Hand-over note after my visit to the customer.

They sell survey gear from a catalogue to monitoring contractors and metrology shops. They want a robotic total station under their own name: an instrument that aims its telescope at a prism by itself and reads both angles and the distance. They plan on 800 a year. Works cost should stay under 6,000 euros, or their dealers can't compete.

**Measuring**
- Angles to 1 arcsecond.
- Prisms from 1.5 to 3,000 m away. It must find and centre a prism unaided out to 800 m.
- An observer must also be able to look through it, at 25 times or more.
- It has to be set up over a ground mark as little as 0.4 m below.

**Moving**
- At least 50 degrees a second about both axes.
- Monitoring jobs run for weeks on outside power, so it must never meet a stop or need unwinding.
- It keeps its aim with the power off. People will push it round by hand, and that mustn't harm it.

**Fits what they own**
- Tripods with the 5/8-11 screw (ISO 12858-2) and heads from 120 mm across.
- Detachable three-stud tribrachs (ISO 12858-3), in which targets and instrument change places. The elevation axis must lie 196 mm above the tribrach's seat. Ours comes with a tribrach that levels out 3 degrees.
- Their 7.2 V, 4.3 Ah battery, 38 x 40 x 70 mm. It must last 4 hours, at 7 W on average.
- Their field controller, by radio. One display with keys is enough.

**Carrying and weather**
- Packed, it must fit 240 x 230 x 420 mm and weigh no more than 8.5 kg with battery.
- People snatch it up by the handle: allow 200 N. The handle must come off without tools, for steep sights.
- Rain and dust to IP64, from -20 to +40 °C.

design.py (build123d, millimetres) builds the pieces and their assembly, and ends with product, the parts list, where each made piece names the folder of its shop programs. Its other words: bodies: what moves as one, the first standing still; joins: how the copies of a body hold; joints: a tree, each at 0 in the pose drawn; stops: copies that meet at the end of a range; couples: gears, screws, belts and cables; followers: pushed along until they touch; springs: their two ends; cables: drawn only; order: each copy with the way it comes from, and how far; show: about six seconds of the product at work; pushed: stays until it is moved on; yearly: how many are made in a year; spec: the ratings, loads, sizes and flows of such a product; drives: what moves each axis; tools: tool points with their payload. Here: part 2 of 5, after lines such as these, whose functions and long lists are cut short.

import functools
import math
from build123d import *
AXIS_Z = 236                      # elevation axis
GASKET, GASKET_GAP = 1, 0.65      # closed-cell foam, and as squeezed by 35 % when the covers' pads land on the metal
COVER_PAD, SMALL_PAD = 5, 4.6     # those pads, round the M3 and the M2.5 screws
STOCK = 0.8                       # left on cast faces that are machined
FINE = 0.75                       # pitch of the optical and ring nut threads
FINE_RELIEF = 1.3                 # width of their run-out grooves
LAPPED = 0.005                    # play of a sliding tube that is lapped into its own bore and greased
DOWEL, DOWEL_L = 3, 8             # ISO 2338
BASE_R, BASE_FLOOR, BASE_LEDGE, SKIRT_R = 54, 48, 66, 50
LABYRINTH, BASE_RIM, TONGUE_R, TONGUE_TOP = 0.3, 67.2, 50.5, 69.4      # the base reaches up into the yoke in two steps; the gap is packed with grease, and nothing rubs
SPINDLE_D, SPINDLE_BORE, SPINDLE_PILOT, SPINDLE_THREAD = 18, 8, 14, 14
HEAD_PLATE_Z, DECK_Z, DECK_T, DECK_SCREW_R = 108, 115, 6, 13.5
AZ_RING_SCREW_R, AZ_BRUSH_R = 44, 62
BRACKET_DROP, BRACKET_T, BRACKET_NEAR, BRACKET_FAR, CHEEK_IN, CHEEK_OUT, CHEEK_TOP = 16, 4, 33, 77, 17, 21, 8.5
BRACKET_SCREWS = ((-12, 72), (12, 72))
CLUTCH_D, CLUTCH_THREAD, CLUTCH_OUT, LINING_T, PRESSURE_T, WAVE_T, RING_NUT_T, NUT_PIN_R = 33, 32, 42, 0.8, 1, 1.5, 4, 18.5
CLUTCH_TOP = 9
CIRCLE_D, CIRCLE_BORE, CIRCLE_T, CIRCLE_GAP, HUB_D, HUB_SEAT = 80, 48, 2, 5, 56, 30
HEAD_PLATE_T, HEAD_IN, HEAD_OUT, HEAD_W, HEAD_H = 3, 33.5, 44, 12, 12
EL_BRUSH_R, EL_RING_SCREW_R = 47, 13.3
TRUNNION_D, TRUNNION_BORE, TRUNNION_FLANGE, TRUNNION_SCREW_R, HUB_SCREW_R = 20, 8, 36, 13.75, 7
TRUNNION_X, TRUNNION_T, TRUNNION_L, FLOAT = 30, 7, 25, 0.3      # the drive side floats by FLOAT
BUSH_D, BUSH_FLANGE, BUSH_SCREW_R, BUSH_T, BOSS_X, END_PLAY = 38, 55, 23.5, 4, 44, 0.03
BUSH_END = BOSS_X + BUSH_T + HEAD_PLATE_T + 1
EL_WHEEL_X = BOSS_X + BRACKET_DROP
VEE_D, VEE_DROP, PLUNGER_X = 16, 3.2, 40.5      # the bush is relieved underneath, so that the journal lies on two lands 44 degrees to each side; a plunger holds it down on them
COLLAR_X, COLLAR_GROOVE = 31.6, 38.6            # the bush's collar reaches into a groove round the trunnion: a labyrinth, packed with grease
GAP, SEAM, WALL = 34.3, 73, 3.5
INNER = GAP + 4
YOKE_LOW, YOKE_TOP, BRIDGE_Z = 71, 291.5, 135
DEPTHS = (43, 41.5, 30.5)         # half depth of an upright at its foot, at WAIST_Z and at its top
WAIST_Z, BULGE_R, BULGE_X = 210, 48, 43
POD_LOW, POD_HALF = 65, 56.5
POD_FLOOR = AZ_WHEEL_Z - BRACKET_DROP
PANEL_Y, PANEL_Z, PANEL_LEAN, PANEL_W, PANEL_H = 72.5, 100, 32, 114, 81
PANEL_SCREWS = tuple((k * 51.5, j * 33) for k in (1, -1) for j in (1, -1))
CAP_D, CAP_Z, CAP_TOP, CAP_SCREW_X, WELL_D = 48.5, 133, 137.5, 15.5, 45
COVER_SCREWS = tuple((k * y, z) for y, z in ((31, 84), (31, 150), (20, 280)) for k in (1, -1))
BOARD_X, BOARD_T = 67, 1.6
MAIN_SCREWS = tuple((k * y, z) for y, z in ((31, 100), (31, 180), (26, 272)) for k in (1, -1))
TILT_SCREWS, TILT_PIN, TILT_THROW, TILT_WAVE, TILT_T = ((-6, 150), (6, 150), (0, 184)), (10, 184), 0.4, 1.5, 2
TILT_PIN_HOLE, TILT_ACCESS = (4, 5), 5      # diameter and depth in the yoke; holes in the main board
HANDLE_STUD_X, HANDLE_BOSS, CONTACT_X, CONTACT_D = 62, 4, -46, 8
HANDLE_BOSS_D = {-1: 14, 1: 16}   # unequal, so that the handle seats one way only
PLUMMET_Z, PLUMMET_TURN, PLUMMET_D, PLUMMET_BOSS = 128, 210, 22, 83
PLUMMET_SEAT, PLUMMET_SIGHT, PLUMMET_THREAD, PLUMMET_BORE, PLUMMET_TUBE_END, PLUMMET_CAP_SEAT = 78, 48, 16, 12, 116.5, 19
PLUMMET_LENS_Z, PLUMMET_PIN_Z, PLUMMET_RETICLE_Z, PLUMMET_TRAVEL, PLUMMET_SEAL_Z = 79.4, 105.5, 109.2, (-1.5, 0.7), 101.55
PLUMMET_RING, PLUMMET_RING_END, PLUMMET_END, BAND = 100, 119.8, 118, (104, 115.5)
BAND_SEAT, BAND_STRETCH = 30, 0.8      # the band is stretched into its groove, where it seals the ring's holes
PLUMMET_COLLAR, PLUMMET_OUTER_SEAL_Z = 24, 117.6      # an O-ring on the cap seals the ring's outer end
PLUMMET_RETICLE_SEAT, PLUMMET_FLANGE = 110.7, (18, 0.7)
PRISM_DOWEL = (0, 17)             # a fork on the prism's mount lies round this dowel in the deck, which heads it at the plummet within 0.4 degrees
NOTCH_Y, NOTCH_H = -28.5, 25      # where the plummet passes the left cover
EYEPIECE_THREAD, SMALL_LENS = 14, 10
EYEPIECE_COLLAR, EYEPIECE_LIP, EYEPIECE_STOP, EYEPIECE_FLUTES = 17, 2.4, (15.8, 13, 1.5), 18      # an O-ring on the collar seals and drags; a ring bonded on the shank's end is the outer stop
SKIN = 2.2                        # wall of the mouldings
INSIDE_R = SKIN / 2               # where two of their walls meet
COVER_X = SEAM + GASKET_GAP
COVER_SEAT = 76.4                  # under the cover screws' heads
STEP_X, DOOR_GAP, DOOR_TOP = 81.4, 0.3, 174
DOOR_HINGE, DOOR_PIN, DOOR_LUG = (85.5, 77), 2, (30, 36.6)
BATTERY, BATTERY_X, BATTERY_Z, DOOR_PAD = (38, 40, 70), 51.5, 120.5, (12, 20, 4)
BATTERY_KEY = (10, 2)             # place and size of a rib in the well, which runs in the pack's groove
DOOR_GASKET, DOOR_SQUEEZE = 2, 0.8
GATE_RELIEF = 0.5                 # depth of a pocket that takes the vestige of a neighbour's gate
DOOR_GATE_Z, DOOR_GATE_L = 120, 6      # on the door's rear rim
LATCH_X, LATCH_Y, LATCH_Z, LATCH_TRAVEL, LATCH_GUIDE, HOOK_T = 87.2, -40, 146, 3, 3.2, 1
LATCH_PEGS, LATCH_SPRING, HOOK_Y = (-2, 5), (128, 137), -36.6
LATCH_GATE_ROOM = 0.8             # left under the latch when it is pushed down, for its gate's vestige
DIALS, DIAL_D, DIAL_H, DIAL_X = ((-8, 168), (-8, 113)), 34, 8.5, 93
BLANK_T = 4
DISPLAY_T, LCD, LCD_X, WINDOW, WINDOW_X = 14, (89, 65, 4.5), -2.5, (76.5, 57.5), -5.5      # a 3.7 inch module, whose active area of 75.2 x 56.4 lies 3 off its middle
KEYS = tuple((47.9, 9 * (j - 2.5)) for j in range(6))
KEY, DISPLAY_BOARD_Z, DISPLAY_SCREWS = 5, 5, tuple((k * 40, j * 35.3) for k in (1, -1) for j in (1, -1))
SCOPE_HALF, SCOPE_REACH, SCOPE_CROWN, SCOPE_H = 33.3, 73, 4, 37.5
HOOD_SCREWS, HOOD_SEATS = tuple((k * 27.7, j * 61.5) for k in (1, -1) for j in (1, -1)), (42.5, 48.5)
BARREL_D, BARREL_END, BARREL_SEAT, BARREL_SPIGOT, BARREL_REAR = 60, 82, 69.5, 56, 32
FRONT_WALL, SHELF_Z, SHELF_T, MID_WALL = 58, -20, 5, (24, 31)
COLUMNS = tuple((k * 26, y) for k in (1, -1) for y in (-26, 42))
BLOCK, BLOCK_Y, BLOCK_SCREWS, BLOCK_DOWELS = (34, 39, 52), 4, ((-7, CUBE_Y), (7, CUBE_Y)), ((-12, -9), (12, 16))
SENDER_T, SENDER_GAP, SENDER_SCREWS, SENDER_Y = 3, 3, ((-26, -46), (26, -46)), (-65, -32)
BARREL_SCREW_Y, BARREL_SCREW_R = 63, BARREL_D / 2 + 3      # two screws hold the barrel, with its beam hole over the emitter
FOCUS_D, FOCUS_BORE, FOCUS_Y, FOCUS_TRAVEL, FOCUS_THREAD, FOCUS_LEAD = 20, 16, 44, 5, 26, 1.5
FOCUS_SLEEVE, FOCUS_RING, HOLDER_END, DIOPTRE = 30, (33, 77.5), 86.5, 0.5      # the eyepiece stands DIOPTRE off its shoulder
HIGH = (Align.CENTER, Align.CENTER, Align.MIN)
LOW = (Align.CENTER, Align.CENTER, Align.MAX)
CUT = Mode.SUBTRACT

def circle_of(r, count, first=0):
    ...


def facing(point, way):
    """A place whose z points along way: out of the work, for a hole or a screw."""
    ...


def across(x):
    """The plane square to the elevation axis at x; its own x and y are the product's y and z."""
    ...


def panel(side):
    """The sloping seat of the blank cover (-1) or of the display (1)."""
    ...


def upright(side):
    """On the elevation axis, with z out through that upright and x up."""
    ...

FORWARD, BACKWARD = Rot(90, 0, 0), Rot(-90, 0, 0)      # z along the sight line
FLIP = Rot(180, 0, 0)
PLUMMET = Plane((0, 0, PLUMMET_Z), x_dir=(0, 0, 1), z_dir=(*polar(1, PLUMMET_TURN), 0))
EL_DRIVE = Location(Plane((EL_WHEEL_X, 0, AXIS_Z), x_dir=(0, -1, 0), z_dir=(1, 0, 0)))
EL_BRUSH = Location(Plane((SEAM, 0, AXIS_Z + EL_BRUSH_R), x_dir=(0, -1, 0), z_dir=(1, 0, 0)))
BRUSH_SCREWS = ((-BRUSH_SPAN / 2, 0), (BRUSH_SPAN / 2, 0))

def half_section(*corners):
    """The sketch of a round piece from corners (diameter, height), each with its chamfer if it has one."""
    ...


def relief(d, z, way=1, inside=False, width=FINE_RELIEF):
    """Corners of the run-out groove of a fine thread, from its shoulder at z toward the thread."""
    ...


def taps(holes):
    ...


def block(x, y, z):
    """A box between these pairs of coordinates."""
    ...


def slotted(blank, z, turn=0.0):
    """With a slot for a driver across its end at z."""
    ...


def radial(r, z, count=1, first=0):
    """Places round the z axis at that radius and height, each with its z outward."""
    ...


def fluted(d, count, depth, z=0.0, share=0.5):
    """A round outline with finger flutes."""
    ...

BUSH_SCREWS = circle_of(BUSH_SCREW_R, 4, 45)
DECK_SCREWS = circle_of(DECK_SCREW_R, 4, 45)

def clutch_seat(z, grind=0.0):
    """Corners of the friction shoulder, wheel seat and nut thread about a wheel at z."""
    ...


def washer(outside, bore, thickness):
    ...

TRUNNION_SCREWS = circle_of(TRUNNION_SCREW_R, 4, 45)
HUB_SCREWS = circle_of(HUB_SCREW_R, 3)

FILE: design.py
EL_RING_SCREWS = circle_of(EL_RING_SCREW_R, 3, 60)
TRUNNION_TAPS = [(Pos(x, y, TRUNNION_L), 2.5, 5.8) for x, y in HUB_SCREWS]
TRUNNION_JOURNAL = TRUNNION_D - 0.03      # it lies in a vee, so this play is all above it
TRUNNION_SCREW_Z, HUB_WALL = 3.7, 5
CLUTCH_HUB_END = EL_WHEEL_X + CLUTCH_TOP
CLUTCH_HUB_TAPS = [(Pos(x, y, CLUTCH_HUB_END), 2, 4.8) for x, y in EL_RING_SCREWS]
EL_HEAD_X = BOSS_X + BUSH_T + HEAD_PLATE_T


def trunnion_blank(grind=0.0):
    with BuildPart() as trunnion:
        revolve(half_section((TRUNNION_BORE, 0, 0.5), (TRUNNION_FLANGE - 0.03, 0, 0.5), (TRUNNION_FLANGE - 0.03, TRUNNION_T + grind, 0.3), (TRUNNION_JOURNAL + 2 * grind, TRUNNION_T + grind),
                             (TRUNNION_JOURNAL + 2 * grind, TRUNNION_L, 0.5), (TRUNNION_BORE, TRUNNION_L, 0.5)))
    return trunnion.part


def make_trunnion():
    with BuildPart() as trunnion:
        add(trunnion_blank())
        with Locations(*TRUNNION_SCREWS):
            Cylinder(1.7, TRUNNION_T, align=HIGH, mode=CUT)
            with Locations((0, 0, TRUNNION_SCREW_Z)):
                Cylinder(3, TRUNNION_T, align=HIGH, mode=CUT)
        add(taps(TRUNNION_TAPS), mode=CUT)
    return trunnion.part


def bush_blank(grind=0.0):
    """Its outer end is ground to length from the thrust face, which sets the end play of the elevation axis."""
    inner, collar = TRUNNION_X + TRUNNION_T + END_PLAY, TRUNNION_FLANGE + 0.3
    with BuildPart() as bush:
        revolve(half_section((TRUNNION_D, inner, 0.5), (collar, inner), (collar, COLLAR_X, 0.2), (BUSH_D - 0.03, COLLAR_X, 0.3), (BUSH_D - 0.03, BOSS_X), (BUSH_FLANGE, BOSS_X, 0.3), (BUSH_FLANGE, BOSS_X + BUSH_T, 0.3), (BUSH_D, BOSS_X + BUSH_T),
                             (BUSH_D, BUSH_END + grind, 0.5 + grind), (TRUNNION_D, BUSH_END + grind, 0.5 + grind)))
    return bush.part


def with_holes(blank, spots, d):
    with BuildPart() as piece:
        add(blank)
        with Locations(*spots):
            Cylinder(d / 2, 400, mode=CUT)
    return piece.part


def make_trunnion_bush():
    with BuildPart() as bush:
        add(with_holes(with_holes(bush_blank(), BUSH_SCREWS, 3.4), [(-VEE_DROP, 0)], VEE_D))
        with Locations(*radial(0, PLUNGER_X)):
            Cylinder(2, BUSH_D, align=HIGH, mode=CUT)
    return bush.part


def elevation_hub_blank():
    end, seat = TRUNNION_X + TRUNNION_L, EL_HEAD_X + CIRCLE_GAP + CIRCLE_T
    with BuildPart() as hub:
        revolve(half_section((TRUNNION_D, BUSH_END + END_PLAY, 0.4), (HUB_SEAT, BUSH_END + END_PLAY, 0.3), (HUB_SEAT, seat - 1.8), (CIRCLE_BORE - 0.1, seat - 1.8, 0.3), (CIRCLE_BORE - 0.1, seat), (HUB_D, seat, 0.2),
                             (HUB_D, end + HUB_WALL, 0.3), (TRUNNION_BORE, end + HUB_WALL), (TRUNNION_BORE, end), (TRUNNION_D, end)))
    return hub.part


def make_elevation_hub():
    return with_holes(elevation_hub_blank(), HUB_SCREWS, 2.9)


def clutch_hub_blank():
    end, low = TRUNNION_X + TRUNNION_L - FLOAT, BUSH_END + 0.5
    with BuildPart() as hub:
        revolve(half_section((TRUNNION_D, low, 0.4), (CLUTCH_OUT, low, 0.4), *clutch_seat(EL_WHEEL_X), (22, CLUTCH_HUB_END, 0.3), (22, end + HUB_WALL), (TRUNNION_BORE, end + HUB_WALL), (TRUNNION_BORE, end), (TRUNNION_D, end)))
    return hub.part


def make_clutch_hub():
    with BuildPart() as hub:
        add(with_holes(clutch_hub_blank(), HUB_SCREWS, 2.9))
        add(taps(CLUTCH_HUB_TAPS), mode=CUT)
    return hub.part


# ---------------------------------------------------------------- yoke
def side_outline(inset=0.0, ends=None, corner=2.0):
    """An upright seen from the side, drawn in by inset at front and back and by ends at top and bottom."""
    ends = inset if ends is None else ends
    foot, waist, top = (DEPTHS[0] - inset, YOKE_LOW + ends), (DEPTHS[1] - inset, WAIST_Z), (DEPTHS[2] - inset + ends / 5, YOKE_TOP - ends)
    with BuildSketch() as sketch:
        with BuildLine():
            for k in (1, -1):
                ThreePointArc(*[(k * y, z) for y, z in (foot, waist, top)])
            for y, z in (foot, top):
                Line((-y, z), (y, z))
        make_face()
        fillet(sketch.vertices(), corner)
    return sketch.sketch


def pod_outline(out):
    """The housing under the two panels, seen from the side, with its seats standing out by out."""
    def edge(z):
        return PANEL_Y + (PANEL_Z - z) * math.tan(math.radians(PANEL_LEAN)) + out / math.cos(math.radians(PANEL_LEAN)), z
    half = [(edge(POD_LOW + 1.5)[0], POD_LOW), edge(POD_LOW + 1.5), edge(BRIDGE_Z - 1), (DEPTHS[0], BRIDGE_Z)]
    with BuildSketch(Plane.YZ) as sketch:
        Polygon(*half, *[(-y, z) for y, z in half[::-1]], align=None)
    return sketch.sketch


def wall_bosses(spots):
    """Screw bosses tied to the nearest wall of an upright."""
    with BuildSketch() as sketch:
        for y, z in spots:
            with Locations((y, z)):
                Circle(3.5)
            with Locations((y, z + 6) if z > 275 else (y + math.copysign(7, y), z)):
                Rectangle(*((4, 12) if z > 275 else (14, 4)))
        add(side_outline(1), mode=Mode.INTERSECT)
    return sketch.sketch


def chamber():
    """The room that runs from panel to panel."""
    with BuildPart() as room:
        with BuildSketch(Plane.XZ):
            half = [(46, POD_FLOOR), (46, 77.5), (POD_HALF - WALL, 77.5), (POD_HALF - WALL, 123), (46, 123), (46, BRIDGE_Z - WALL)]
            Polygon(*half, *[(-x, z) for x, z in half[::-1]], align=None)
        extrude(amount=120, both=True)
    return room.part


@functools.cache
def yoke_casting():
    rim, pad, roof = SEAM + STOCK, BOSS_X + STOCK, BRIDGE_Z - WALL
    with BuildPart() as yoke:
        extrude(across(0) * side_outline(), rim, both=True)
        with BuildSketch(Plane.XZ):
            with Locations((0, BRIDGE_Z + 100)):
                RectangleRounded(2 * GAP, 200, 9)
        extrude(amount=60, both=True, mode=CUT)
        fillet(yoke.edges().filter_by(lambda e: GAP - 0.1 < abs(e.center().X) < GAP + 0.1 and e.length > 100), 1.5)
        for side in (1, -1):
            with BuildSketch(Plane.XY.offset(AXIS_Z)):
                Polygon(*[(side * x, r) for x, r in ((BULGE_X, 0), (rim, 0), (rim, BULGE_R), (BULGE_X + 3, BULGE_R), (BULGE_X, BULGE_R - 7))], align=None)
            revolve(axis=Axis((0, 0, AXIS_Z), (1, 0, 0)))
            for end in (1, -1):       # facets that run on into the handle's legs
                a, b, c = Vector(side * GAP, end * 35, 258), Vector(side * GAP, end * 17, YOKE_TOP), Vector(side * 42, end * DEPTHS[2], YOKE_TOP)
                normal = (b - a).cross(c - a) * (side * end)
                with BuildSketch(Plane((a + b + c) / 3, z_dir=normal)):
                    Circle(26)
                extrude(amount=12, mode=CUT)
        with BuildPart() as pod:
            extrude(pod_outline(STOCK), POD_HALF, both=True)
            fillet(pod.edges().filter_by(lambda e: abs(e.center().X) > POD_HALF - 0.1 and e.center().Z > BRIDGE_Z - 0.6), 2)
        with Locations((0, 0, BRIDGE_Z - 1)):
            Cone(32.5, 29.5, CAP_TOP - BRIDGE_Z + 1, align=HIGH)
        for side, d in HANDLE_BOSS_D.items():
            with Locations((side * HANDLE_STUD_X, 0, YOKE_TOP - 1)):
                Cylinder(d / 2, HANDLE_BOSS + STOCK + 1, align=HIGH)

        # rooms: the two uprights, and the chamber from panel to panel
        for side in (1, -1):
            with BuildPart(mode=CUT):
                extrude(across(side * INNER) * side_outline(WALL), 40, dir=(side, 0, 0))
                with Locations(upright(side) * Pos(0, 0, BULGE_X + 4.5)):
                    Cylinder(BULGE_R - WALL, 30, align=HIGH)
                for end in (1, -1):
                    with BuildSketch(Plane.XY.offset(250)):
                        Polygon(*[(side * x, end * y) for x, y in ((INNER - 1, 13), (47, 28.5), (47, 40), (INNER - 1, 40))], align=None)
                    extrude(amount=45, dir=(0, 0, 1), mode=CUT)
        add(block((-rim, 1 - INNER), (-DEPTHS[0], NOTCH_Y + 4), (PLUMMET_Z - NOTCH_H / 2 - 3, PLUMMET_Z + NOTCH_H / 2 + 3)))      # pad for the plummet
        add(chamber(), mode=CUT)
        with Locations((0, 0, POD_LOW)):
            Cylinder(SKIRT_R, 14, align=HIGH, mode=CUT)

        # the deck that stands on the spindle, and the well under the cap
        with Locations((0, 0, DECK_Z - STOCK)):
            Cylinder(WELL_D / 2 + 4.5, roof - DECK_Z + 2, align=HIGH)
        with BuildSketch(Plane.XY.offset(DECK_Z + DECK_T)):
            Circle(WELL_D / 2)
            with Locations((CAP_SCREW_X + 5, 0), (-CAP_SCREW_X - 5, 0)):
                SlotOverall(16.4, 6.4, mode=CUT)
        extrude(amount=20, mode=CUT)
        with Locations((0, 0, CAP_Z)):
            Cylinder(CAP_D / 2 + 0.3, 10, align=HIGH, mode=CUT)
        add(block((-28, -14), (-30, -4), (PLUMMET_Z - 4, roof)), mode=CUT)      # the plummet looks through here

        # bosses in the uprights
        for side in (1, -1):
            with Locations(upright(side) * Pos(0, 0, INNER - 1)):
                Cylinder(BUSH_FLANGE / 2 + 0.5, pad - INNER + 1, align=HIGH)
        for spots, side, end in ((COVER_SCREWS, 1, rim), (COVER_SCREWS, -1, rim), (MAIN_SCREWS, -1, BOARD_X)):
            for root, group in ((INNER - 1, [s for s in spots if s[1] > roof]), (POD_HALF - WALL, [s for s in spots if s[1] < roof])):
                extrude(across(side * root) * wall_bosses(group), end - root, dir=(side, 0, 0))
        with BuildSketch(across(1 - INNER)):
            with Locations((0, TILT_SCREWS[0][1])):
                SlotOverall(20, 8)
            with Locations((TILT_PIN[0] / 2, TILT_PIN[1])):
                SlotOverall(TILT_PIN[0] + 10, 10)
        extrude(amount=INNER - 1 - pad)
        with BuildSketch(across(INNER - 1)):
            with Locations(*[(x, AXIS_Z - y + 5) for x, y in BRACKET_SCREWS]):
                SlotOverall(18, 8, rotation=90)
        extrude(amount=pad - INNER + 1)
        with BuildSketch(across(INNER - 1)):
            with Locations(*[(y, AXIS_Z + EL_BRUSH_R + 2) for y, _ in BRUSH_SCREWS]):
                SlotOverall(10, 6, rotation=90)
        extrude(amount=rim - INNER + 1)
        with Locations(upright(1)):
            Cylinder(BUSH_D / 2 - 1.5, 2 * pad + 2, mode=CUT)

        # plummet boss
        with BuildPart():
            with BuildSketch(PLUMMET.offset(55)):
                Circle(PLUMMET_D / 2 + 1.7)
            extrude(amount=PLUMMET_BOSS - 55)
            add(block((-SEAM, -POD_HALF + 1), (-70, -DEPTHS[0]), (0, 200)), mode=Mode.INTERSECT)
    return yoke.part


CAP_SCREWS = ((CAP_SCREW_X, 0), (-CAP_SCREW_X, 0))
# place, thread, depth
YOKE_SIDE_TAPS = {side: [
    *[(facing((side * SEAM, y, z), (side, 0, 0)), 3, 7) for y, z in COVER_SCREWS],
    *[(upright(side) * Pos(x, y, BOSS_X), 3, 6) for x, y in BUSH_SCREWS]] for side in (1, -1)}
YOKE_SIDE_TAPS[1] += [(EL_DRIVE * Pos(x, y, -BRACKET_DROP), 3, 6) for x, y in BRACKET_SCREWS]
YOKE_SIDE_TAPS[1] += [(EL_BRUSH * Pos(x, y), 2.5, 6) for x, y in BRUSH_SCREWS]
YOKE_SIDE_TAPS[-1] += [(facing((-BOARD_X, y, z), (-1, 0, 0)), 2.5, 6) for y, z in MAIN_SCREWS]
YOKE_SIDE_TAPS[-1] += [(facing((-BOSS_X, y, z), (-1, 0, 0)), 3, 6) for y, z in TILT_SCREWS]
YOKE_PANEL_TAPS = {side: [(Location(panel(side)) * Pos(x, y), 2.5, 5.5) for x, y in PANEL_SCREWS] for side in (1, -1)}
YOKE_TOP_TAPS = [
    *[(Pos(x, y, CAP_Z), 2.5, 5.5) for x, y in CAP_SCREWS],
    *[(Pos(side * HANDLE_STUD_X, 0, YOKE_TOP + HANDLE_BOSS), 6, 9.5) for side in (1, -1)]]
YOKE_FLOOR_TAPS = [
    *[(Pos(x, y, POD_LOW) * FLIP, 3, 6.5) for x, y in BRACKET_SCREWS],
    *[(Pos(x, -AZ_BRUSH_R, POD_LOW) * FLIP, 2.5, 6.5) for x, _ in BRUSH_SCREWS]]


def make_yoke():
    with BuildPart() as yoke:
        add(yoke_casting())
        add(block((-90, 90), (-20, 20), (YOKE_TOP + HANDLE_BOSS, 300)), mode=CUT)
        for side in (1, -1):
            add(block((side * SEAM, side * 90), (-60, 60), (60, 300)), mode=CUT)
            with Locations(panel(side)):
                Box(130, 100, 5, align=HIGH, mode=CUT)
            with Locations(upright(side) * Pos(0, 0, BOSS_X)):
                Cylinder(BUSH_FLANGE / 2 + 1, 2, align=HIGH, mode=CUT)
                Cone(BUSH_D / 2 - 0.5, BUSH_D / 2 + 0.5, 1, align=LOW, mode=CUT)
            add(block((side * BOSS_X, side * (BOSS_X + 2)), (-20, 20), (144, TILT_PIN[1] + 6)), mode=CUT)
        with Locations(upright(1)):
            Cylinder(BUSH_D / 2, 2 * BOSS_X, mode=CUT)
        with Locations((0, 0, DECK_Z)):
            Cylinder(30, 2, align=LOW, mode=CUT)
            Cylinder(SPINDLE_PILOT / 2, DECK_T + 1, align=HIGH, mode=CUT)
            Cone(SPINDLE_PILOT / 2 + 0.4, SPINDLE_PILOT / 2 - 0.4, 0.8, align=HIGH, mode=CUT)
            with Locations(*DECK_SCREWS):
                Cylinder(2.25, DECK_T + 1, align=HIGH, mode=CUT)
            with Locations(PRISM_DOWEL):
                Cylinder(DOWEL / 2 - 0.01, DECK_T + 1, align=HIGH, mode=CUT)
        with Locations(facing((-BOSS_X, *TILT_PIN), (-1, 0, 0))):
            Cylinder(TILT_PIN_HOLE[0] / 2, TILT_PIN_HOLE[1], align=LOW, mode=CUT)
        with Locations((0, 0, POD_LOW)):
            Cylinder(BASE_R + LABYRINTH, BASE_RIM + LABYRINTH - POD_LOW, align=HIGH, mode=CUT)
            Cylinder(TONGUE_R, POD_FLOOR + 0.5 - POD_LOW, align=HIGH, mode=CUT)
        add(Location(PLUMMET) * plummet_seat(), mode=CUT)
        with Locations((CONTACT_X, 0, YOKE_TOP)):
            Cylinder(CONTACT_D / 2, WALL + 1, align=LOW, mode=CUT)
        add(taps([*YOKE_SIDE_TAPS[1], *YOKE_SIDE_TAPS[-1], *YOKE_PANEL_TAPS[1], *YOKE_PANEL_TAPS[-1], *YOKE_TOP_TAPS, *YOKE_FLOOR_TAPS]), mode=CUT)
    return yoke.part


def plummet_seat():
    """Spot face, thread and sight hole of the plummet."""
    core, face, end = PLUMMET_THREAD - FINE, PLUMMET_D + 1, PLUMMET_SEAT - 8
    with BuildPart() as seat:
        revolve(half_section((0, 100), (face, 100), (face, PLUMMET_SEAT), (PLUMMET_THREAD, PLUMMET_SEAT), (PLUMMET_THREAD, end), (core, end), (core, end - 3), (6.8, end - 3), (6.8, PLUMMET_SIGHT), (0, PLUMMET_SIGHT)))
    return seat.part


def make_cap():
    with BuildPart() as cap:
        add(cap_blank())
        with Locations(*[(x, y, CAP_TOP) for x, y in CAP_SCREWS]):
            CounterBoreHole(1.45, 2.5, CAP_TOP - CAP_SCREW_Z)
    return cap.part


def cap_blank():
    with BuildPart() as cap:
        revolve(half_section((0, CAP_Z), (CAP_STEP, CAP_Z, 0.2), (CAP_STEP, CAP_Z + GASKET_GAP), (CAP_D, CAP_Z + GASKET_GAP, 0.2), (CAP_D, CAP_TOP, 0.4), (0, CAP_TOP)))
    return cap.part


def make_cap_gasket():
    return washer(*CAP_GASKET, GASKET)


CAP_SCREW_Z, CAP_STEP, CAP_GASKET = CAP_TOP - 2.7, 40.6, (CAP_D, 41)      # the step lands on the yoke's lugs
TILT_SENSOR, TILT_SENSOR_Z = (44, 20, 18), 166
TILT_SENSOR_SCREWS = ((-16, TILT_SENSOR_Z), (16, TILT_SENSOR_Z))
ECCENTRIC_D, ECCENTRIC_H, ECCENTRIC_COLLAR, ECCENTRIC_PIN = 6, 6, (9, 0.8), (TILT_PIN_HOLE[0] - 0.05, TILT_PIN_HOLE[1] - 0.5)      # the collar lies captive under the plate
TILT_BRACKET = Location(Plane((-BOSS_X - TILT_WAVE, 0, 0), x_dir=(0, -1, 0), z_dir=(-1, 0, 0)))


def make_tilt_bracket():
    low, high, pin_y = TILT_SCREWS[0][1] - 5, TILT_PIN[1] + 5, TILT_PIN[0]
    with BuildPart() as bracket:
        with BuildSketch():
            with Locations((0, (low + high) / 2)):
                RectangleRounded(TILT_SENSOR[0], high - low, 3)
            for (y, z), d in zip(TILT_SCREWS, (3.1, 3.5, 4)):
                with Locations((-y, z)):
                    Circle(d / 2, mode=CUT)
            with Locations(*TILT_SENSOR_SCREWS):
                Circle(1.35, mode=CUT)
            with Locations((-pin_y, high)):      # the eccentric's fork
                SlotCenterToCenter(2 * (high - TILT_PIN[1] + 1), ECCENTRIC_D + 0.1, rotation=90, mode=CUT)
        extrude(amount=TILT_T)
    return bracket.part


def tilt_eccentric_blank():
    (collar, thickness), (d, length) = ECCENTRIC_COLLAR, ECCENTRIC_PIN
    stub = d + 2 * TILT_THROW + 0.5
    with BuildPart() as blank:
        revolve(half_section((0, -length), (stub, -length), (stub, 0), (collar, 0), (collar, thickness), (ECCENTRIC_D, thickness), (ECCENTRIC_D, ECCENTRIC_H, 0.4), (0, ECCENTRIC_H)))
    return blank.part


def make_tilt_eccentric():
    d, length = ECCENTRIC_PIN
    with BuildPart() as eccentric:
        add(slotted(tilt_eccentric_blank(), ECCENTRIC_H))
        Cylinder(ECCENTRIC_D, length, align=LOW, mode=CUT)
        with Locations((0, -TILT_THROW)):
            Cylinder(d / 2, length, align=LOW)
    return eccentric.part


# ---------------------------------------------------------------- plummet and eyepieces
PLUMMET_RETICLE_END = PLUMMET_RETICLE_SEAT + PLUMMET_FLANGE[1]
PLUMMET_RING_THREAD = PLUMMET_RETICLE_SEAT + FINE_RELIEF - PLUMMET_TRAVEL[0] - 1      # where the ring's own thread begins
PLUMMET_RING_FLOOR = PLUMMET_TUBE_END - PLUMMET_TRAVEL[1] - 0.1      # and where it ends, clear of the cap
PLUMMET_CAP_START, PLUMMET_CELL = PLUMMET_END - 4, (PLUMMET_LENS_Z - 2.5, PLUMMET_PIN_Z + 1.6)
SEAL_GROOVE = (1.3, 0.85)      # width and depth, for an O-ring of 1 mm cord


def seal_groove(d, z):
    """Corners of the groove for a 1 mm O-ring about z, on a diameter d."""
    half, root = SEAL_GROOVE[0] / 2, d - 2 * SEAL_GROOVE[1]
    return (d, z - half), (root, z - half), (root, z + half), (d, z + half)


def plummet_tube_blank():
    start = PLUMMET_SEAT - 7
    with BuildPart() as tube:
        revolve(half_section((PLUMMET_BORE, start, 0.3), (PLUMMET_THREAD, start, 0.5), *relief(PLUMMET_THREAD, PLUMMET_SEAT, -1)[::-1], (PLUMMET_D, PLUMMET_SEAT, 0.3),
                             (PLUMMET_D, 91), (PLUMMET_D - 0.8, 91), (PLUMMET_D - 0.8, 91.6), (PLUMMET_D, 91.6), *seal_groove(PLUMMET_D, PLUMMET_SEAL_Z), (PLUMMET_D, PLUMMET_RETICLE_SEAT),
                             *relief(PLUMMET_D, PLUMMET_RETICLE_SEAT), (PLUMMET_D, PLUMMET_TUBE_END, 0.5), (PLUMMET_CAP_SEAT, PLUMMET_TUBE_END, 0.3), (PLUMMET_CAP_SEAT, PLUMMET_RETICLE_SEAT),
                             (PLUMMET_BORE, PLUMMET_RETICLE_SEAT, 0.1)))
    return tube.part


def make_plummet_tube():
    with BuildPart() as tube:
        add(plummet_tube_blank())
        with BuildSketch(Plane.YZ):      # keeps the lens from turning, ends its travel, and so holds the ring captive
            with Locations((0, PLUMMET_PIN_Z + sum(PLUMMET_TRAVEL) / 2)):
                SlotCenterToCenter(PLUMMET_TRAVEL[1] - PLUMMET_TRAVEL[0], FOCUS_PIN + 0.1, rotation=90)
        extrude(amount=PLUMMET_D, mode=CUT)
        with Locations(*radial(0, PLUMMET_RETICLE_Z, 4, 45)):
            Cylinder(1, PLUMMET_D, align=HIGH, mode=CUT)
    return tube.part


def plummet_cell_blank():
    (start, end), outside = PLUMMET_CELL, PLUMMET_BORE - LAPPED
    with BuildPart() as cell:
        revolve(half_section((SMALL_LENS + 0.05, start, 0.2), (outside, start, 0.3), (outside, end, 0.3), (6.5, end), (6.5, PLUMMET_LENS_Z + 1.5), (SMALL_LENS + 0.05, PLUMMET_LENS_Z + 1.5)))
    return cell.part


def make_plummet_cell():
    return cross_drilled(plummet_cell_blank(), FOCUS_PIN - 0.02, PLUMMET_PIN_Z)

def make_plummet_cap():
    """Closes the tube, backs the reticle's spring and carries the eyepiece."""
    seat, shoulder, end = PLUMMET_CAP_SEAT - 0.03, PLUMMET_END - DIOPTRE, PLUMMET_END + EYEPIECE_LIP
    with BuildPart() as cap:
        revolve(half_section((EYEPIECE_THREAD, PLUMMET_CAP_START), (seat, PLUMMET_CAP_START, 0.3), (seat, PLUMMET_TUBE_END - 0.01), (PLUMMET_COLLAR, PLUMMET_TUBE_END - 0.01),
                             *seal_groove(PLUMMET_COLLAR, PLUMMET_OUTER_SEAL_Z), (PLUMMET_COLLAR, end, 0.4),
                             (EYEPIECE_COLLAR + 0.05, end, 0.3), (EYEPIECE_COLLAR + 0.05, shoulder), (EYEPIECE_THREAD, shoulder)))
    return cap.part


def plummet_ring_blank():
    """Screws along the tube on a plain pilot; its groove takes the lens's pin with it."""
    pilot, half = PLUMMET_D + 0.05, FOCUS_PIN / 2 + 0.02
    groove = [(d, PLUMMET_PIN_Z + z) for d, z in ((pilot, half), (24.5, half), (24.5, -half), (pilot, -half))]
    with BuildPart() as ring:
        revolve(half_section((pilot, PLUMMET_RING, 0.3), (26, PLUMMET_RING), (32, PLUMMET_RING + 2.5), (32, BAND[0]), (BAND_SEAT, BAND[0]), (BAND_SEAT, BAND[1]), (31, BAND[1]), (31, PLUMMET_END - 1),
                             (27, PLUMMET_RING_END), (PLUMMET_COLLAR + 0.05, PLUMMET_RING_END, 0.3), (PLUMMET_COLLAR + 0.05, PLUMMET_RING_FLOOR), (PLUMMET_D, PLUMMET_RING_FLOOR),
                             (PLUMMET_D, PLUMMET_RING_THREAD), (PLUMMET_D + 0.4, PLUMMET_RING_THREAD), (PLUMMET_D + 0.4, PLUMMET_RING_THREAD - FINE_RELIEF), (pilot, PLUMMET_RING_THREAD - FINE_RELIEF), *groove))
    return ring.part


PLUMMET_RING_HOLES = [*radial(BAND_SEAT / 2, PLUMMET_PIN_Z), *radial(BAND_SEAT / 2, PLUMMET_RETICLE_Z, 4, 45)]      # under the band: for the pin, and for the reticle's screws


def make_plummet_ring():
    with BuildPart() as ring:
        add(plummet_ring_blank())
        with Locations(*PLUMMET_RING_HOLES):
            Cylinder(1.2, 6, align=LOW, mode=CUT)
    return ring.part


def make_plummet_band():
    low, high = BAND
    with BuildPart() as band:
        loft([fluted(35, 14, 0.4, low, 0.85), fluted(34.5, 14, 0.4, high, 0.85)], ruled=True)
        Cylinder((BAND_SEAT - BAND_STRETCH) / 2, 2 * high, mode=CUT)
    return band.part


EYEPIECE_SHANK, EYEPIECE_LENS_Z, EYEPIECE_SEAL_Z, EYEPIECE_GRIP = 6, 5, 1.15, (3, 10)
EYEPIECE_FLUTE, EYEPIECE_FLUTE_R = 2.5, 11.4
EYEPIECE_STEP = EYEPIECE_STOP[2] - EYEPIECE_SHANK


def eyepiece_blank():
    (low, high), spigot = EYEPIECE_GRIP, EYEPIECE_STOP[1] - 0.03
    with BuildPart() as eyepiece:
        revolve(half_section((SMALL_LENS + 0.1, -EYEPIECE_SHANK, 0.2), (spigot, -EYEPIECE_SHANK, 0.3), (spigot, EYEPIECE_STEP), (EYEPIECE_THREAD, EYEPIECE_STEP, 0.3),
                             *relief(EYEPIECE_THREAD, 0, -1)[::-1], (EYEPIECE_COLLAR, 0),
                             *seal_groove(EYEPIECE_COLLAR, EYEPIECE_SEAL_Z), (EYEPIECE_COLLAR, low), (21, low, 0.4), (21, high, 0.8), (13, high), (7, high - 2), (7, EYEPIECE_LENS_Z), (SMALL_LENS + 0.1, EYEPIECE_LENS_Z)))
    return eyepiece.part


def make_eyepiece():
    with BuildPart() as eyepiece:
        add(eyepiece_blank())
        with Locations(*circle_of(EYEPIECE_FLUTE_R, EYEPIECE_FLUTES)):
            Cylinder(EYEPIECE_FLUTE / 2, EYEPIECE_GRIP[1], align=HIGH, mode=CUT)
    return eyepiece.part


def make_eyepiece_stop():
    return washer(*EYEPIECE_STOP)


# ---------------------------------------------------------------- side covers, battery door, jog dials
@functools.cache
def cover_body(side, inset=0.0):
    """A side cover as a solid, drawn in all round by inset; a drawn-in body runs past the rim."""
    start, tip = COVER_X - bool(inset), 97
    with BuildPart() as body:
        loft([across(side * start) * side_outline(inset, corner=2 - inset / 4), across(side * tip) * side_outline(inset + 7, inset + 4.5, 4 - inset / 2)], ruled=True)
        with BuildSketch(Plane.XZ):
            with BuildLine():
                crown = ThreePointArc(*[(side * (x - inset), z) for x, z in ((94, 65), (94.3, 160), (88.5, 295))])
                Polyline(crown @ 1, (side * 110, 295), (side * 110, 65), crown @ 0)
            make_face()
        extrude(amount=50, both=True, mode=CUT)
        fillet(body.faces().sort_by(Axis.X)[-1 if side > 0 else 0].edges(), 2 - inset / 3)
        with BuildPart():      # the round bulge leans with the cover's side
            with BuildSketch(Plane(Location((side * SEAM, 0, AXIS_Z), (0, side * 87, 0)) * Rot(90, 0, 0))) as section:
                with BuildLine():
                    rim = Polyline((0, 24.3 - inset), (0, -5), (BULGE_R + 0.3 - inset, -5), (46.5 - inset, 15.5 - inset / 2), (37 - inset / 3, 21.3 - inset))
                    TangentArc(rim @ 0, rim @ 1, tangent=(1, 0))
                make_face()
                if inset:
                    fillet(section.vertices().group_by(Axis.Y)[1], 2 * INSIDE_R)
            revolve(axis=Axis((side * SEAM, 0, AXIS_Z), (side * math.sin(math.radians(87)), 0, math.cos(math.radians(87)))))
            add(block((0, side * start), (-60, 60), (170, 300)), mode=CUT)
    return body.part


def post(place, length, d, draft=1.0):
    """A boss or core pin from place along its z, d across at its start and widening by the draft."""
    return place * (Solid.make_cone(d / 2, d / 2 + length * math.tan(math.radians(draft)), length) if draft else Solid.make_cylinder(d / 2, length))


def drafted(place, length, width, height, corner=0.0, draft=1.0):
    """The same with a rectangular section."""
    grow = 2 * length * math.tan(math.radians(draft))
    with BuildPart() as solid:
        for z, more in ((0, 0), (length, grow)):
            with BuildSketch(Plane.XY.offset(z)):
                RectangleRounded(width + more, height + more, corner + more / 2) if corner else Rectangle(width + more, height + more)
        loft(ruled=True)
    return place * solid.part


def outward(side, x, y, z):
    """A place on a cover, with its z out of the cover and its y up."""
    return Location(Plane((side * x, y, z), x_dir=(0, side, 0), z_dir=(side, 0, 0)))


def cover_bosses(side):
    """Sunk screw bosses, each tied to the wall by a rib."""
    solids = []
    for y, z in COVER_SCREWS:
        solids.append(post(outward(side, COVER_X - 2, y, z), 26, 9.2))
        solids.append(drafted(outward(side, COVER_X - 2, y + math.copysign(9, y), z), 26, 14, 1.4, draft=0.6))
    return solids


def cover_pads(side):
    return [post(outward(side, SEAM, y, z), GASKET_GAP + 0.1, COVER_PAD, 5) for y, z in COVER_SCREWS]


def cover_screw_holes(side):
    return [hole for y, z in COVER_SCREWS for hole in (post(outward(side, COVER_SEAT, y, z), 25, 6), post(outward(side, COVER_X - 1, y, z), 5, 3.4, 0))]


def plummet_notch(more=0.0):
    return drafted(outward(-1, COVER_X - 2, NOTCH_Y - 15, PLUMMET_Z), 30, 30 + 2 * more, NOTCH_H + 2 * more, 2 + more)


def dial_recesses(more=0.0):
    return [post(outward(-1, DIAL_X - more, y, z), 6, DIAL_D + 1.5 + 2 * more, 5) for y, z in DIALS]


def cover_room(side, *sunk):
    """The room in a side cover, less what is sunk into it, with round corners where their walls meet."""
    with BuildPart() as room:
        add(cover_body(side, SKIN))
        add(sunk, mode=CUT)
        fillet(room.edges(Select.NEW).filter_by(lambda e: side * e.center().X > COVER_X), INSIDE_R)
    return room.part


def make_left_cover():
    with BuildPart() as cover:
        add(cover_body(-1))
        add(cover_room(-1, plummet_notch(SKIN)).cut(*dial_recesses(SKIN), *cover_bosses(-1)), mode=CUT)
        add(cover_pads(-1))
        add([plummet_notch(), *dial_recesses(), *cover_screw_holes(-1)], mode=CUT)
        with Locations(*[outward(-1, DIAL_X, y, z) for y, z in DIALS]):
            Cylinder(3.6, 8, mode=CUT)
    return cover.part


def door_field(more=0.0):
    """What the battery door takes of the right cover, grown by more."""
    x, top = STEP_X - more, DOOR_TOP + more
    with BuildPart() as field:
        with BuildSketch(Plane.XZ) as outline:
            Polygon((x, 60), (102, 60), (102, top + 5), (x, top - 1.5), align=None)
            fillet(outline.vertices().group_by(Axis.X)[0].sort_by(Axis.Y)[-1], 3 + more)
        extrude(amount=60, both=True)
    return field.part


def battery_well(more=0.0):
    with BuildPart() as well:
        add(drafted(outward(1, BATTERY_X - more, 0, BATTERY_Z), 34, BATTERY[1] + 0.6 + 2 * more, BATTERY[2] + 0.6 + 2 * more, 2 + more, 0.7))
        fillet(well.edges().group_by(Axis.X)[0], INSIDE_R + more)
    return well.part


HOOK_Z, HOOK_BARB = (LATCH_Z - 6, LATCH_Z - 2), 1.6
CONTACT_Z, CONTACT_BLOCK = 145, (12, 6)
HOOK_ROOM = (HOOK_Y + 3, HOOK_Z[0] - 5.4)                # ribs at this y and z wall in the hook's slot, and the gasket closes their room
DOOR_RIB, DOOR_RIB_Z, DOOR_RIB_T = (43.4, 75.6), 122, 1      # presses the gasket round the battery


def both_edges(*solids):
    """What the front latch needs, and the same for the rear one."""
    return [*solids, *[solid.mirror(Plane.XZ) for solid in solids]]


def make_right_cover():
    (x, z), (side, low) = DOOR_HINGE, HOOK_ROOM
    ribs = [drafted(outward(1, COVER_X - 2, *middle), 9, *size, draft=0.6) for middle, size in (((side - 5.4, low), (12, 1.2)), ((side, low + 6.4), (1.2, 14)))]
    with BuildPart() as cover:
        add(cover_body(1))
        add(cover_room(1, door_field(SKIN)).cut(*cover_bosses(1), *both_edges(*ribs)), mode=CUT)
        add(battery_well(SKIN))
        fillet(cover.edges(Select.NEW).group_by(Axis.X)[0], INSIDE_R)
        add(cover_pads(1))
        add([door_field(), battery_well(), *cover_screw_holes(1)], mode=CUT)
        add(drafted(outward(1, STEP_X - GATE_RELIEF, DEPTHS[0], DOOR_GATE_Z), 2, 8, DOOR_GATE_L + 2, 1, 30), mode=CUT)      # takes the vestige of the door's gate
        for k in (1, -1):      # hinge lugs
            with BuildSketch(Plane.XZ.offset(k * sum(DOOR_LUG) / 2)):
                with Locations((x, z)):
                    Circle(2.4)
                Polygon((STEP_X - 0.5, z - 2.55), (x, z - 2.4), (x, z + 2.4), (STEP_X - 0.5, z + 2.55), align=None)
                with Locations((x, z)):
                    Circle(DOOR_PIN / 2 + 0.04, mode=CUT)
            extrude(amount=(DOOR_LUG[1] - DOOR_LUG[0]) / 2, both=True)
        with BuildSketch(*[Plane.XZ.offset(k * (HOOK_Y + HOOK_T / 2)) for k in (1, -1)]):      # the hooks' slots, with a lead-in along the top
            foot, top = HOOK_Z[0] - LATCH_TRAVEL - 0.3, HOOK_Z[1] + 0.2
            Polygon((STEP_X - 4, foot), (STEP_X + 1, foot), (STEP_X + 1, top + 1.3), (STEP_X - SKIN + 0.4, top), (STEP_X - 4, top), align=None)
        extrude(amount=HOOK_T / 2 + 0.4, both=True, mode=CUT)
        add(drafted(outward(1, BATTERY_X + 20, BATTERY_KEY[0], BATTERY_Z - BATTERY[2] / 2) * FLIP, 20.5, BATTERY_KEY[1], 2 * BATTERY_KEY[1] - 0.6, draft=0.6))
        with Locations(outward(1, BATTERY_X, 0, CONTACT_Z)):
            Box(CONTACT_BLOCK[0] + 0.2, CONTACT_BLOCK[1] + 0.2, 8, mode=CUT)
    return cover.part


LATCH_PAD, LATCH_STEM = (7.4, 23), (LATCH_Z - 7, LATCH_Z + 8.3)


def latch_seat():
    """The recess that the latch slides in, and the slot for its stem."""
    half = LATCH_PAD[0] / 2 + 0.3
    return [block((LATCH_X - half, LATCH_X + half), (LATCH_Y - 5, LATCH_Y), (LATCH_Z - LATCH_PAD[1] / 2 - LATCH_TRAVEL - LATCH_GATE_ROOM, LATCH_Z + LATCH_PAD[1] / 2 + 0.3)),
            block((LATCH_X - LATCH_GUIDE / 2 - 0.1, LATCH_X + LATCH_GUIDE / 2 + 0.1), (LATCH_Y - 1, HOOK_Y + 0.1), (LATCH_STEM[0] - LATCH_TRAVEL, LATCH_STEM[1]))]


def door_block(x, y, z, draft=0.6):
    """A box between these pairs of coordinates, with draft along x."""
    return drafted(outward(1, x[0], sum(y) / 2, sum(z) / 2), x[1] - x[0], abs(y[1] - y[0]), z[1] - z[0], draft=draft)


def lug_notches():
    x, z = DOOR_HINGE
    return [door_block((STEP_X - 1, x + 3), (k * (DOOR_LUG[0] - 0.45), k * (DOOR_LUG[1] + 0.35)), (70, z + 3.1), -0.6) for k in (1, -1)]


def door_rib():
    tip, (w, h) = outward(1, STEP_X + DOOR_GASKET - DOOR_SQUEEZE, 0, DOOR_RIB_Z), DOOR_RIB
    return drafted(tip, 13, w + 2 * DOOR_RIB_T, h + 2 * DOOR_RIB_T, 3 + DOOR_RIB_T, 0.6) - drafted(tip, 13, w, h, 3, -0.6)


def make_door_gasket():
    with BuildPart() as gasket:
        with BuildSketch():
            RectangleRounded(DOOR_RIB[0] + 5.4, DOOR_RIB[1] + 5.4, 5.5)
            RectangleRounded(DOOR_RIB[0] - 1.4, DOOR_RIB[1] - 1.4, 2.5, mode=CUT)
        extrude(amount=DOOR_GASKET)
    return gasket.part


def make_battery_door():
    x, z = DOOR_HINGE
    rim = STEP_X + DOOR_GAP
    with BuildPart() as door:
        add(cover_body(1) & door_field(-DOOR_GAP))
        with BuildPart(mode=CUT):
            add(cover_body(1, SKIN))
            add(both_edges(door_block((rim - 1, 96), (-45, HOOK_Y - 0.27), (LATCH_SPRING[1] + 0.4, LATCH_Z + 14))), mode=CUT)      # land for the hook
            add(both_edges(door_block((rim - 1, 96), (-45, HOOK_Y - 1.7), (LATCH_SPRING[0] - 1, LATCH_SPRING[1] + 1))), mode=CUT)
            add(door_rib(), mode=CUT)
            add(both_edges(door_block((LATCH_X - 2, 96), (-45, HOOK_Y + 3), (LATCH_SPRING[0] - 1.6, LATCH_SPRING[0] - 0.02))), mode=CUT)      # the spring's seat
        add(both_edges(*latch_seat()), mode=CUT)
        with BuildSketch(Plane.XZ):      # the corner is rounded about the hinge
            with Locations((x, z)):
                Rectangle(6, 8, align=(Align.MAX, Align.MAX))
                Circle(x - rim, mode=CUT)
                Circle(DOOR_PIN / 2 + 0.05)
        extrude(amount=60, both=True, mode=CUT)
        add(lug_notches(), mode=CUT)
    return door.part


def make_latch():
    """About the middle of the pad's back; z points out of the door."""
    depth = HOOK_Y - LATCH_Y
    with BuildPart() as latch:
        with BuildSketch():
            RectangleRounded(*LATCH_PAD, 1)
        extrude(amount=1.8, taper=3)
        with BuildSketch(Plane.XY.offset(1.8)):
            with GridLocations(1, 2.4, 1, 7):
                Rectangle(LATCH_PAD[0] - 1.4, 1.2)
        extrude(amount=0.6, taper=15)
        add(drafted(Pos(0, sum(LATCH_STEM) / 2 - LATCH_Z) * FLIP, depth, LATCH_GUIDE, LATCH_STEM[1] - LATCH_STEM[0], draft=-0.6))
        with Locations(*[(0, y, -depth) for y in LATCH_PEGS]):
            Cylinder(0.95, HOOK_T + 0.3, align=LOW)
    return latch.part


def make_latch_hook():
    """Hooks up behind the right cover's wall, after a ramp of 25 degrees; its prong guides the spring."""
    back, (low, high), foot = STEP_X - SKIN - LATCH_X, [z - LATCH_Z for z in HOOK_Z], LATCH_SPRING[1] - LATCH_Z
    with BuildPart() as hook:
        with BuildSketch():
            Polygon((3, foot), (3, 8.5), (-3, 8.5), (-3, high), (back, high), (back, high + HOOK_BARB), (back - 0.6, high + HOOK_BARB), (back - 4.9, high - 0.4), (back - 4.9, low), (-3, low),
                    (-3, foot), (-0.9, foot), (-0.9, foot - 3), (0.9, foot - 3), (0.9, foot), align=None)
            with Locations(*[(0, y) for y in LATCH_PEGS]):
                Circle(1, mode=CUT)
        extrude(amount=HOOK_T, dir=(0, 0, 1))
    return hook.part


def make_door_pad():
    with BuildPart() as pad:      # holds the battery against its contacts with 11 N
        with BuildSketch():
            RectangleRounded(*DOOR_PAD)
        extrude(amount=4)
    return pad.part


DIAL_SHAFT, DIAL_HUB = 6, (3, 6.5)


def make_jog_dial():
    with BuildPart() as dial:
        loft([fluted(DIAL_D, 36, 0.7), fluted(DIAL_D - 1, 36, 0.7, DIAL_H)], ruled=True)
        revolve(half_section((DIAL_D - 5, DIAL_H), (DIAL_D + 1, DIAL_H), (DIAL_D + 1, DIAL_H - 2.4)), mode=CUT)
        revolve(half_section((0, 0), (DIAL_D - 5.5, 0), (DIAL_D - 6.3, DIAL_HUB[1], 0.8), (10, DIAL_HUB[1]), (9.7, DIAL_HUB[0]), (0, DIAL_HUB[0])), mode=CUT)
        extrude(Pos(0, 0, DIAL_HUB[0]) * d_shaft(DIAL_SHAFT + 0.1), DIAL_HUB[1] - DIAL_HUB[0], mode=CUT)
    return dial.part


def d_shaft(d):
    with BuildSketch() as sketch:
        Circle(d / 2)
        with Locations((d / 4, 0)):
            Rectangle(d, d, align=(Align.MIN, Align.CENTER), mode=CUT)
    return sketch.sketch


def cover_gasket(side):
    with BuildPart() as gasket:
        with BuildSketch():
            add(side_outline(0.2))
            with Locations((0, AXIS_Z)):
                Circle(BULGE_R - 0.2)
            add(side_outline(WALL), mode=CUT)
            with Locations((0, AXIS_Z)):
                Circle(BULGE_R - WALL, mode=CUT)
            add(wall_bosses(COVER_SCREWS))
            if side > 0:
                with Locations(*[(k * (HOOK_ROOM[0] - 3.3), HOOK_ROOM[1] - 1.2) for k in (1, -1)]):
                    Rectangle(9, 18, align=(Align.CENTER, Align.MIN))
            with Locations(*COVER_SCREWS):
                Circle(5)
                Circle(COVER_PAD / 2 + 0.15, mode=CUT)
            if side < 0:
                with Locations((NOTCH_Y - 5.5, PLUMMET_Z)):
                    Rectangle(18, NOTCH_H + 6)
                with Locations((NOTCH_Y - 15, PLUMMET_Z)):
                    RectangleRounded(30, NOTCH_H, 2, mode=CUT)
        extrude(amount=GASKET)
    return gasket.part


def make_left_gasket():
    return cover_gasket(-1)


def make_right_gasket():
    return cover_gasket(1)


# ---------------------------------------------------------------- blank cover and display
PANEL_SEAT = 2      # under the panel screws' heads


def panel_body(height, inset=0.0):
    start = GASKET_GAP - bool(inset)
    with BuildPart() as body:
        with BuildSketch(Plane.XY.offset(start)):
            RectangleRounded(PANEL_W - 2 * inset, PANEL_H - 2 * inset, 4.5 - inset)
        extrude(amount=height - inset - start, taper=2)
        fillet(body.edges().group_by(Axis.Z)[-1], 1.6 - inset / 2)
    return body.part


def panel_bosses(height):
    return [solid for x, y in PANEL_SCREWS for solid in (post(Pos(x, y, -2), height + 2, 8), drafted(Pos(x + math.copysign(4, x), y + math.copysign(2, y), -2), height + 2, 8, 11.9))]


def panel_pads():
    return [post(Pos(x, y), GASKET_GAP + 0.1, SMALL_PAD, 5) for x, y in PANEL_SCREWS]


def panel_screw_holes():
    return [hole for x, y in PANEL_SCREWS for hole in (post(Pos(x, y, PANEL_SEAT), 15, 5, 0.7), post(Pos(x, y, -1), 4, 2.9, 0))]


SHIELD_ROOT, SHIELD_CREST, SHIELD_RISE, SHIELD_TILT = (34, 33, 29), (32, 28, 17), 1.7, 1.6      # half widths at top, waist and foot


def shield_outline(plane, widths, half):
    with BuildSketch(plane) as sketch:
        with BuildLine():
            for k in (1, -1):
                ThreePointArc(*[(k * x, y) for x, y in zip(widths, (half, 0, -half))])
            for x, y in ((widths[0], half), (widths[2], -half)):
                Line((-x, y), (x, y))
        make_face()
    return sketch.sketch


def shield(inset=0.0):
    """The raised shield on the blank cover, which grows higher toward its foot."""
    half, z = PANEL_H / 2 - 1.8 - 1.2 * inset, BLANK_T - inset
    with BuildPart() as solid:
        loft([shield_outline(Plane.XY.offset(z - 0.1), [x - inset / 2 for x in SHIELD_ROOT], half),
              shield_outline(Plane.XY.offset(z + SHIELD_RISE).rotated((-SHIELD_TILT, 0, 0)), [x - inset / 2 for x in SHIELD_CREST], half - 0.4)], ruled=True)
    return solid.part


def blank_ribs():
    """They keep the cover flat on its gasket between the screws."""
    return [drafted(Pos(0, y, -5), 12, 90, 1.1, draft=0.6) for y in (-30, 0, 30)]


def make_blank_cover():
    with BuildPart() as cover:
        add([panel_body(BLANK_T), shield()])
        add([panel_body(BLANK_T, 2).cut(*panel_bosses(BLANK_T), *blank_ribs()), *shield(2).cut(*blank_ribs()).solids()], mode=CUT)
        add([*panel_pads(), *[rib - block((-60, 60), (-50, 50), (1, 10)) for rib in blank_ribs()]])
        add(panel_screw_holes(), mode=CUT)
    return cover.part


LIGHT_SENSOR = (-50.5, 0)
KEYS_X, MAT, KEY_FRAME = sum(x for x, _ in KEYS) / len(KEYS), (11.3, 56.3, 1.5), (7.4, 52.4)      # the mat's lip is stretched over a frame in the housing
KEY_WELL, KEY_WEB, KEY_PILL, KEY_TRAVEL = 6.6, 0.4, 4, 0.5


def make_display_housing():
    edge, rise = Pos(KEYS_X, 0, DISPLAY_BOARD_Z + MAT[2]), DISPLAY_T - 1 - DISPLAY_BOARD_Z - MAT[2]
    bosses = [solid for x, y in DISPLAY_SCREWS for solid in (post(Pos(x, y, DISPLAY_BOARD_Z), 8, 4.8), drafted(Pos(x, y + math.copysign(2.5, y), DISPLAY_BOARD_Z), 8, 3.6, 3))]
    with BuildPart() as housing:
        add(panel_body(DISPLAY_T))
        add(panel_body(DISPLAY_T, SKIN).cut(*panel_bosses(DISPLAY_T), *bosses), mode=CUT)
        add([*panel_pads(), drafted(edge, rise, KEY_FRAME[0] + 2.2, KEY_FRAME[1] + 2.2, 2.6, 0.6) - drafted(edge, rise, *KEY_FRAME, 1.5, -0.6)])
        add([*panel_screw_holes(), *[post(Pos(x, y, DISPLAY_BOARD_Z), 7, 1.8, -0.5) for x, y in DISPLAY_SCREWS]], mode=CUT)
        with BuildSketch(Plane.XY.offset(DISPLAY_T - SKIN)):
            with Locations((WINDOW_X, 0)):
                RectangleRounded(*WINDOW, 1.5)
            with Locations(*KEYS):
                RectangleRounded(KEY + 0.5, KEY + 0.5, 1.5)
            with Locations(LIGHT_SENSOR):
                Circle(1.5)
        extrude(amount=SKIN, mode=CUT)
    return housing.part


def make_keypad():
    """Each key stands on a thin web; the carbon pill under it bridges two pads of the board."""
    with BuildPart() as keypad:
        with BuildSketch(Plane.XY.offset(DISPLAY_BOARD_Z)):
            with Locations((KEYS_X, 0)):
                RectangleRounded(*MAT[:2], 3.5)
        extrude(amount=MAT[2] + 2.5)
        with BuildSketch(Plane.XY.offset(DISPLAY_BOARD_Z + MAT[2])):
            with Locations((KEYS_X, 0)):
                RectangleRounded(MAT[0] - 2, MAT[1] - 2, 2.5)
        extrude(amount=2.5, mode=CUT)
        for size, depth, mode in ((KEY, DISPLAY_T + 1.5 - DISPLAY_BOARD_Z, Mode.ADD), (KEY_WELL, MAT[2] - KEY_WEB, CUT)):
            with BuildSketch(Plane.XY.offset(DISPLAY_BOARD_Z)):
                with Locations(*KEYS):
                    RectangleRounded(size, size, 1.5)
            extrude(amount=depth, mode=mode)
        with Locations(*[(x, y, DISPLAY_BOARD_Z + KEY_TRAVEL) for x, y in KEYS]):
            Cylinder(KEY_PILL / 2, 1, align=HIGH)
    return keypad.part


def make_panel_gasket():
    with BuildPart() as gasket:
        with BuildSketch():
            RectangleRounded(PANEL_W, PANEL_H - 1, 4)
            RectangleRounded(2 * (POD_HALF - WALL), PANEL_H - 8, 4, mode=CUT)
            with Locations(*PANEL_SCREWS):
                Circle(5)
                Circle(SMALL_PAD / 2 + 0.15, mode=CUT)
        extrude(amount=GASKET)
    return gasket.part


# ---------------------------------------------------------------- telescope
SCOPE_RIDGE = 3      # the two halves of each end meet in a faint ridge, from which each falls away by this angle


def scope_section(z, half, reach, crown=SCOPE_CROWN, corner=3.0):
    with BuildSketch(Plane.XY.offset(z)) as sketch:
        with BuildLine():
            for k in (1, -1):
                for x in (-half, half):
                    TangentArc((0, k * reach), (x, k * (reach - crown)), tangent=(x, -k * half * math.tan(math.radians(SCOPE_RIDGE))))
                Line((k * half, crown - reach), (k * half, reach - crown))
        make_face()
        fillet([vertex for vertex in sketch.vertices() if abs(vertex.X) > 1], corner)
    return sketch.sketch


def scope_side(side):
    """On the elevation axis at the trunnion's seat, with z out of that side and x up."""
    return Location(Plane((side * (TRUNNION_X - FLOAT * (side > 0)), 0, 0), x_dir=(0, 0, 1), z_dir=(side, 0, 0)))


PAD_IN, SHELF_LOW = 22, SHELF_Z - SHELF_T
SCOPE_RIM_TAPS = [(Pos(x, y, k * SCOPE_H) * (FLIP if k < 0 else Pos()), 2.5, 6.5) for x, y in (*HOOD_SCREWS, *COLUMNS) for k in (1, -1)]
SCOPE_RIM_TAPS += [(Pos(x, y, -SCOPE_H) * FLIP, 2.5, 6.5) for x, y in SENDER_SCREWS]


@functools.cache
def scope_casting():
    rim, inside = SCOPE_H + STOCK, SCOPE_HALF - WALL
    with BuildPart() as body:
        extrude(scope_section(0, SCOPE_HALF, SCOPE_REACH), rim, both=True)
        with BuildSketch():      # the room, with screw columns and thick ends
            RectangleRounded(2 * inside, 2 * FRONT_WALL, 3)
            with Locations((0, FRONT_WALL)):
                RectangleRounded(46, 18, 4)
            with Locations(*[(x + math.copysign(3, x), y) for x, y in COLUMNS]):
                SlotOverall(13, 7, mode=CUT)
        extrude(amount=rim, both=True, mode=CUT)
        for k in (1, -1):      # pockets above and below the objective
            with BuildSketch(Plane.XY.offset(k * BARREL_SCREW_R)):
                with Locations((0, -FRONT_WALL)):
                    RectangleRounded(46, 18, 4)
            extrude(amount=10, dir=(0, 0, k), mode=CUT)
        for side in (1, -1):      # pads for the trunnions
            with BuildSketch(across(side * PAD_IN)):
                Circle(TRUNNION_FLANGE / 2 + 2)
                Rectangle(TRUNNION_FLANGE + 4, -SHELF_LOW, align=(Align.CENTER, Align.MAX))
            extrude(amount=inside + 1 - PAD_IN, dir=(side, 0, 0))
        with BuildSketch(Plane.XY.offset(-rim)):      # lugs for the sender
            with Locations(*[(x + math.copysign(1.5, x), y) for x, y in SENDER_SCREWS]):
                SlotOverall(10, 7)
        extrude(amount=rim + SHELF_Z)
        add(block((-inside - 1, inside + 1), (-MID_WALL[0], MID_WALL[1]), (SHELF_LOW, SHELF_Z - 0.5)))
        with BuildSketch(Plane.XY.offset(SHELF_LOW)):      # pad for the optical block
            with Locations((0, BLOCK_Y - 0.5)):
                RectangleRounded(32, 34, 4)
        extrude(amount=SHELF_T + STOCK)
        add(block((-FOCUS_SLEEVE / 2 - 1, FOCUS_SLEEVE / 2 + 1), (MID_WALL[0], MID_WALL[1] + STOCK), (SHELF_LOW, FOCUS_D / 2 + 4)))
        with Locations(FORWARD * Pos(0, 0, FRONT_WALL - 1)):
            Cylinder(BARREL_SPIGOT / 2 - 1.5, 20, align=HIGH, mode=CUT)
        with Locations(BACKWARD * Pos(0, 0, FRONT_WALL)):
            Cylinder(FOCUS_SLEEVE / 2 - 1.5, 20, align=HIGH, mode=CUT)
        with Locations(BACKWARD * Pos(0, 0, MID_WALL[0])):
            Cylinder(FOCUS_D / 2 - 1.3, MID_WALL[1] + STOCK - MID_WALL[0], align=HIGH, mode=CUT)
    return body.part
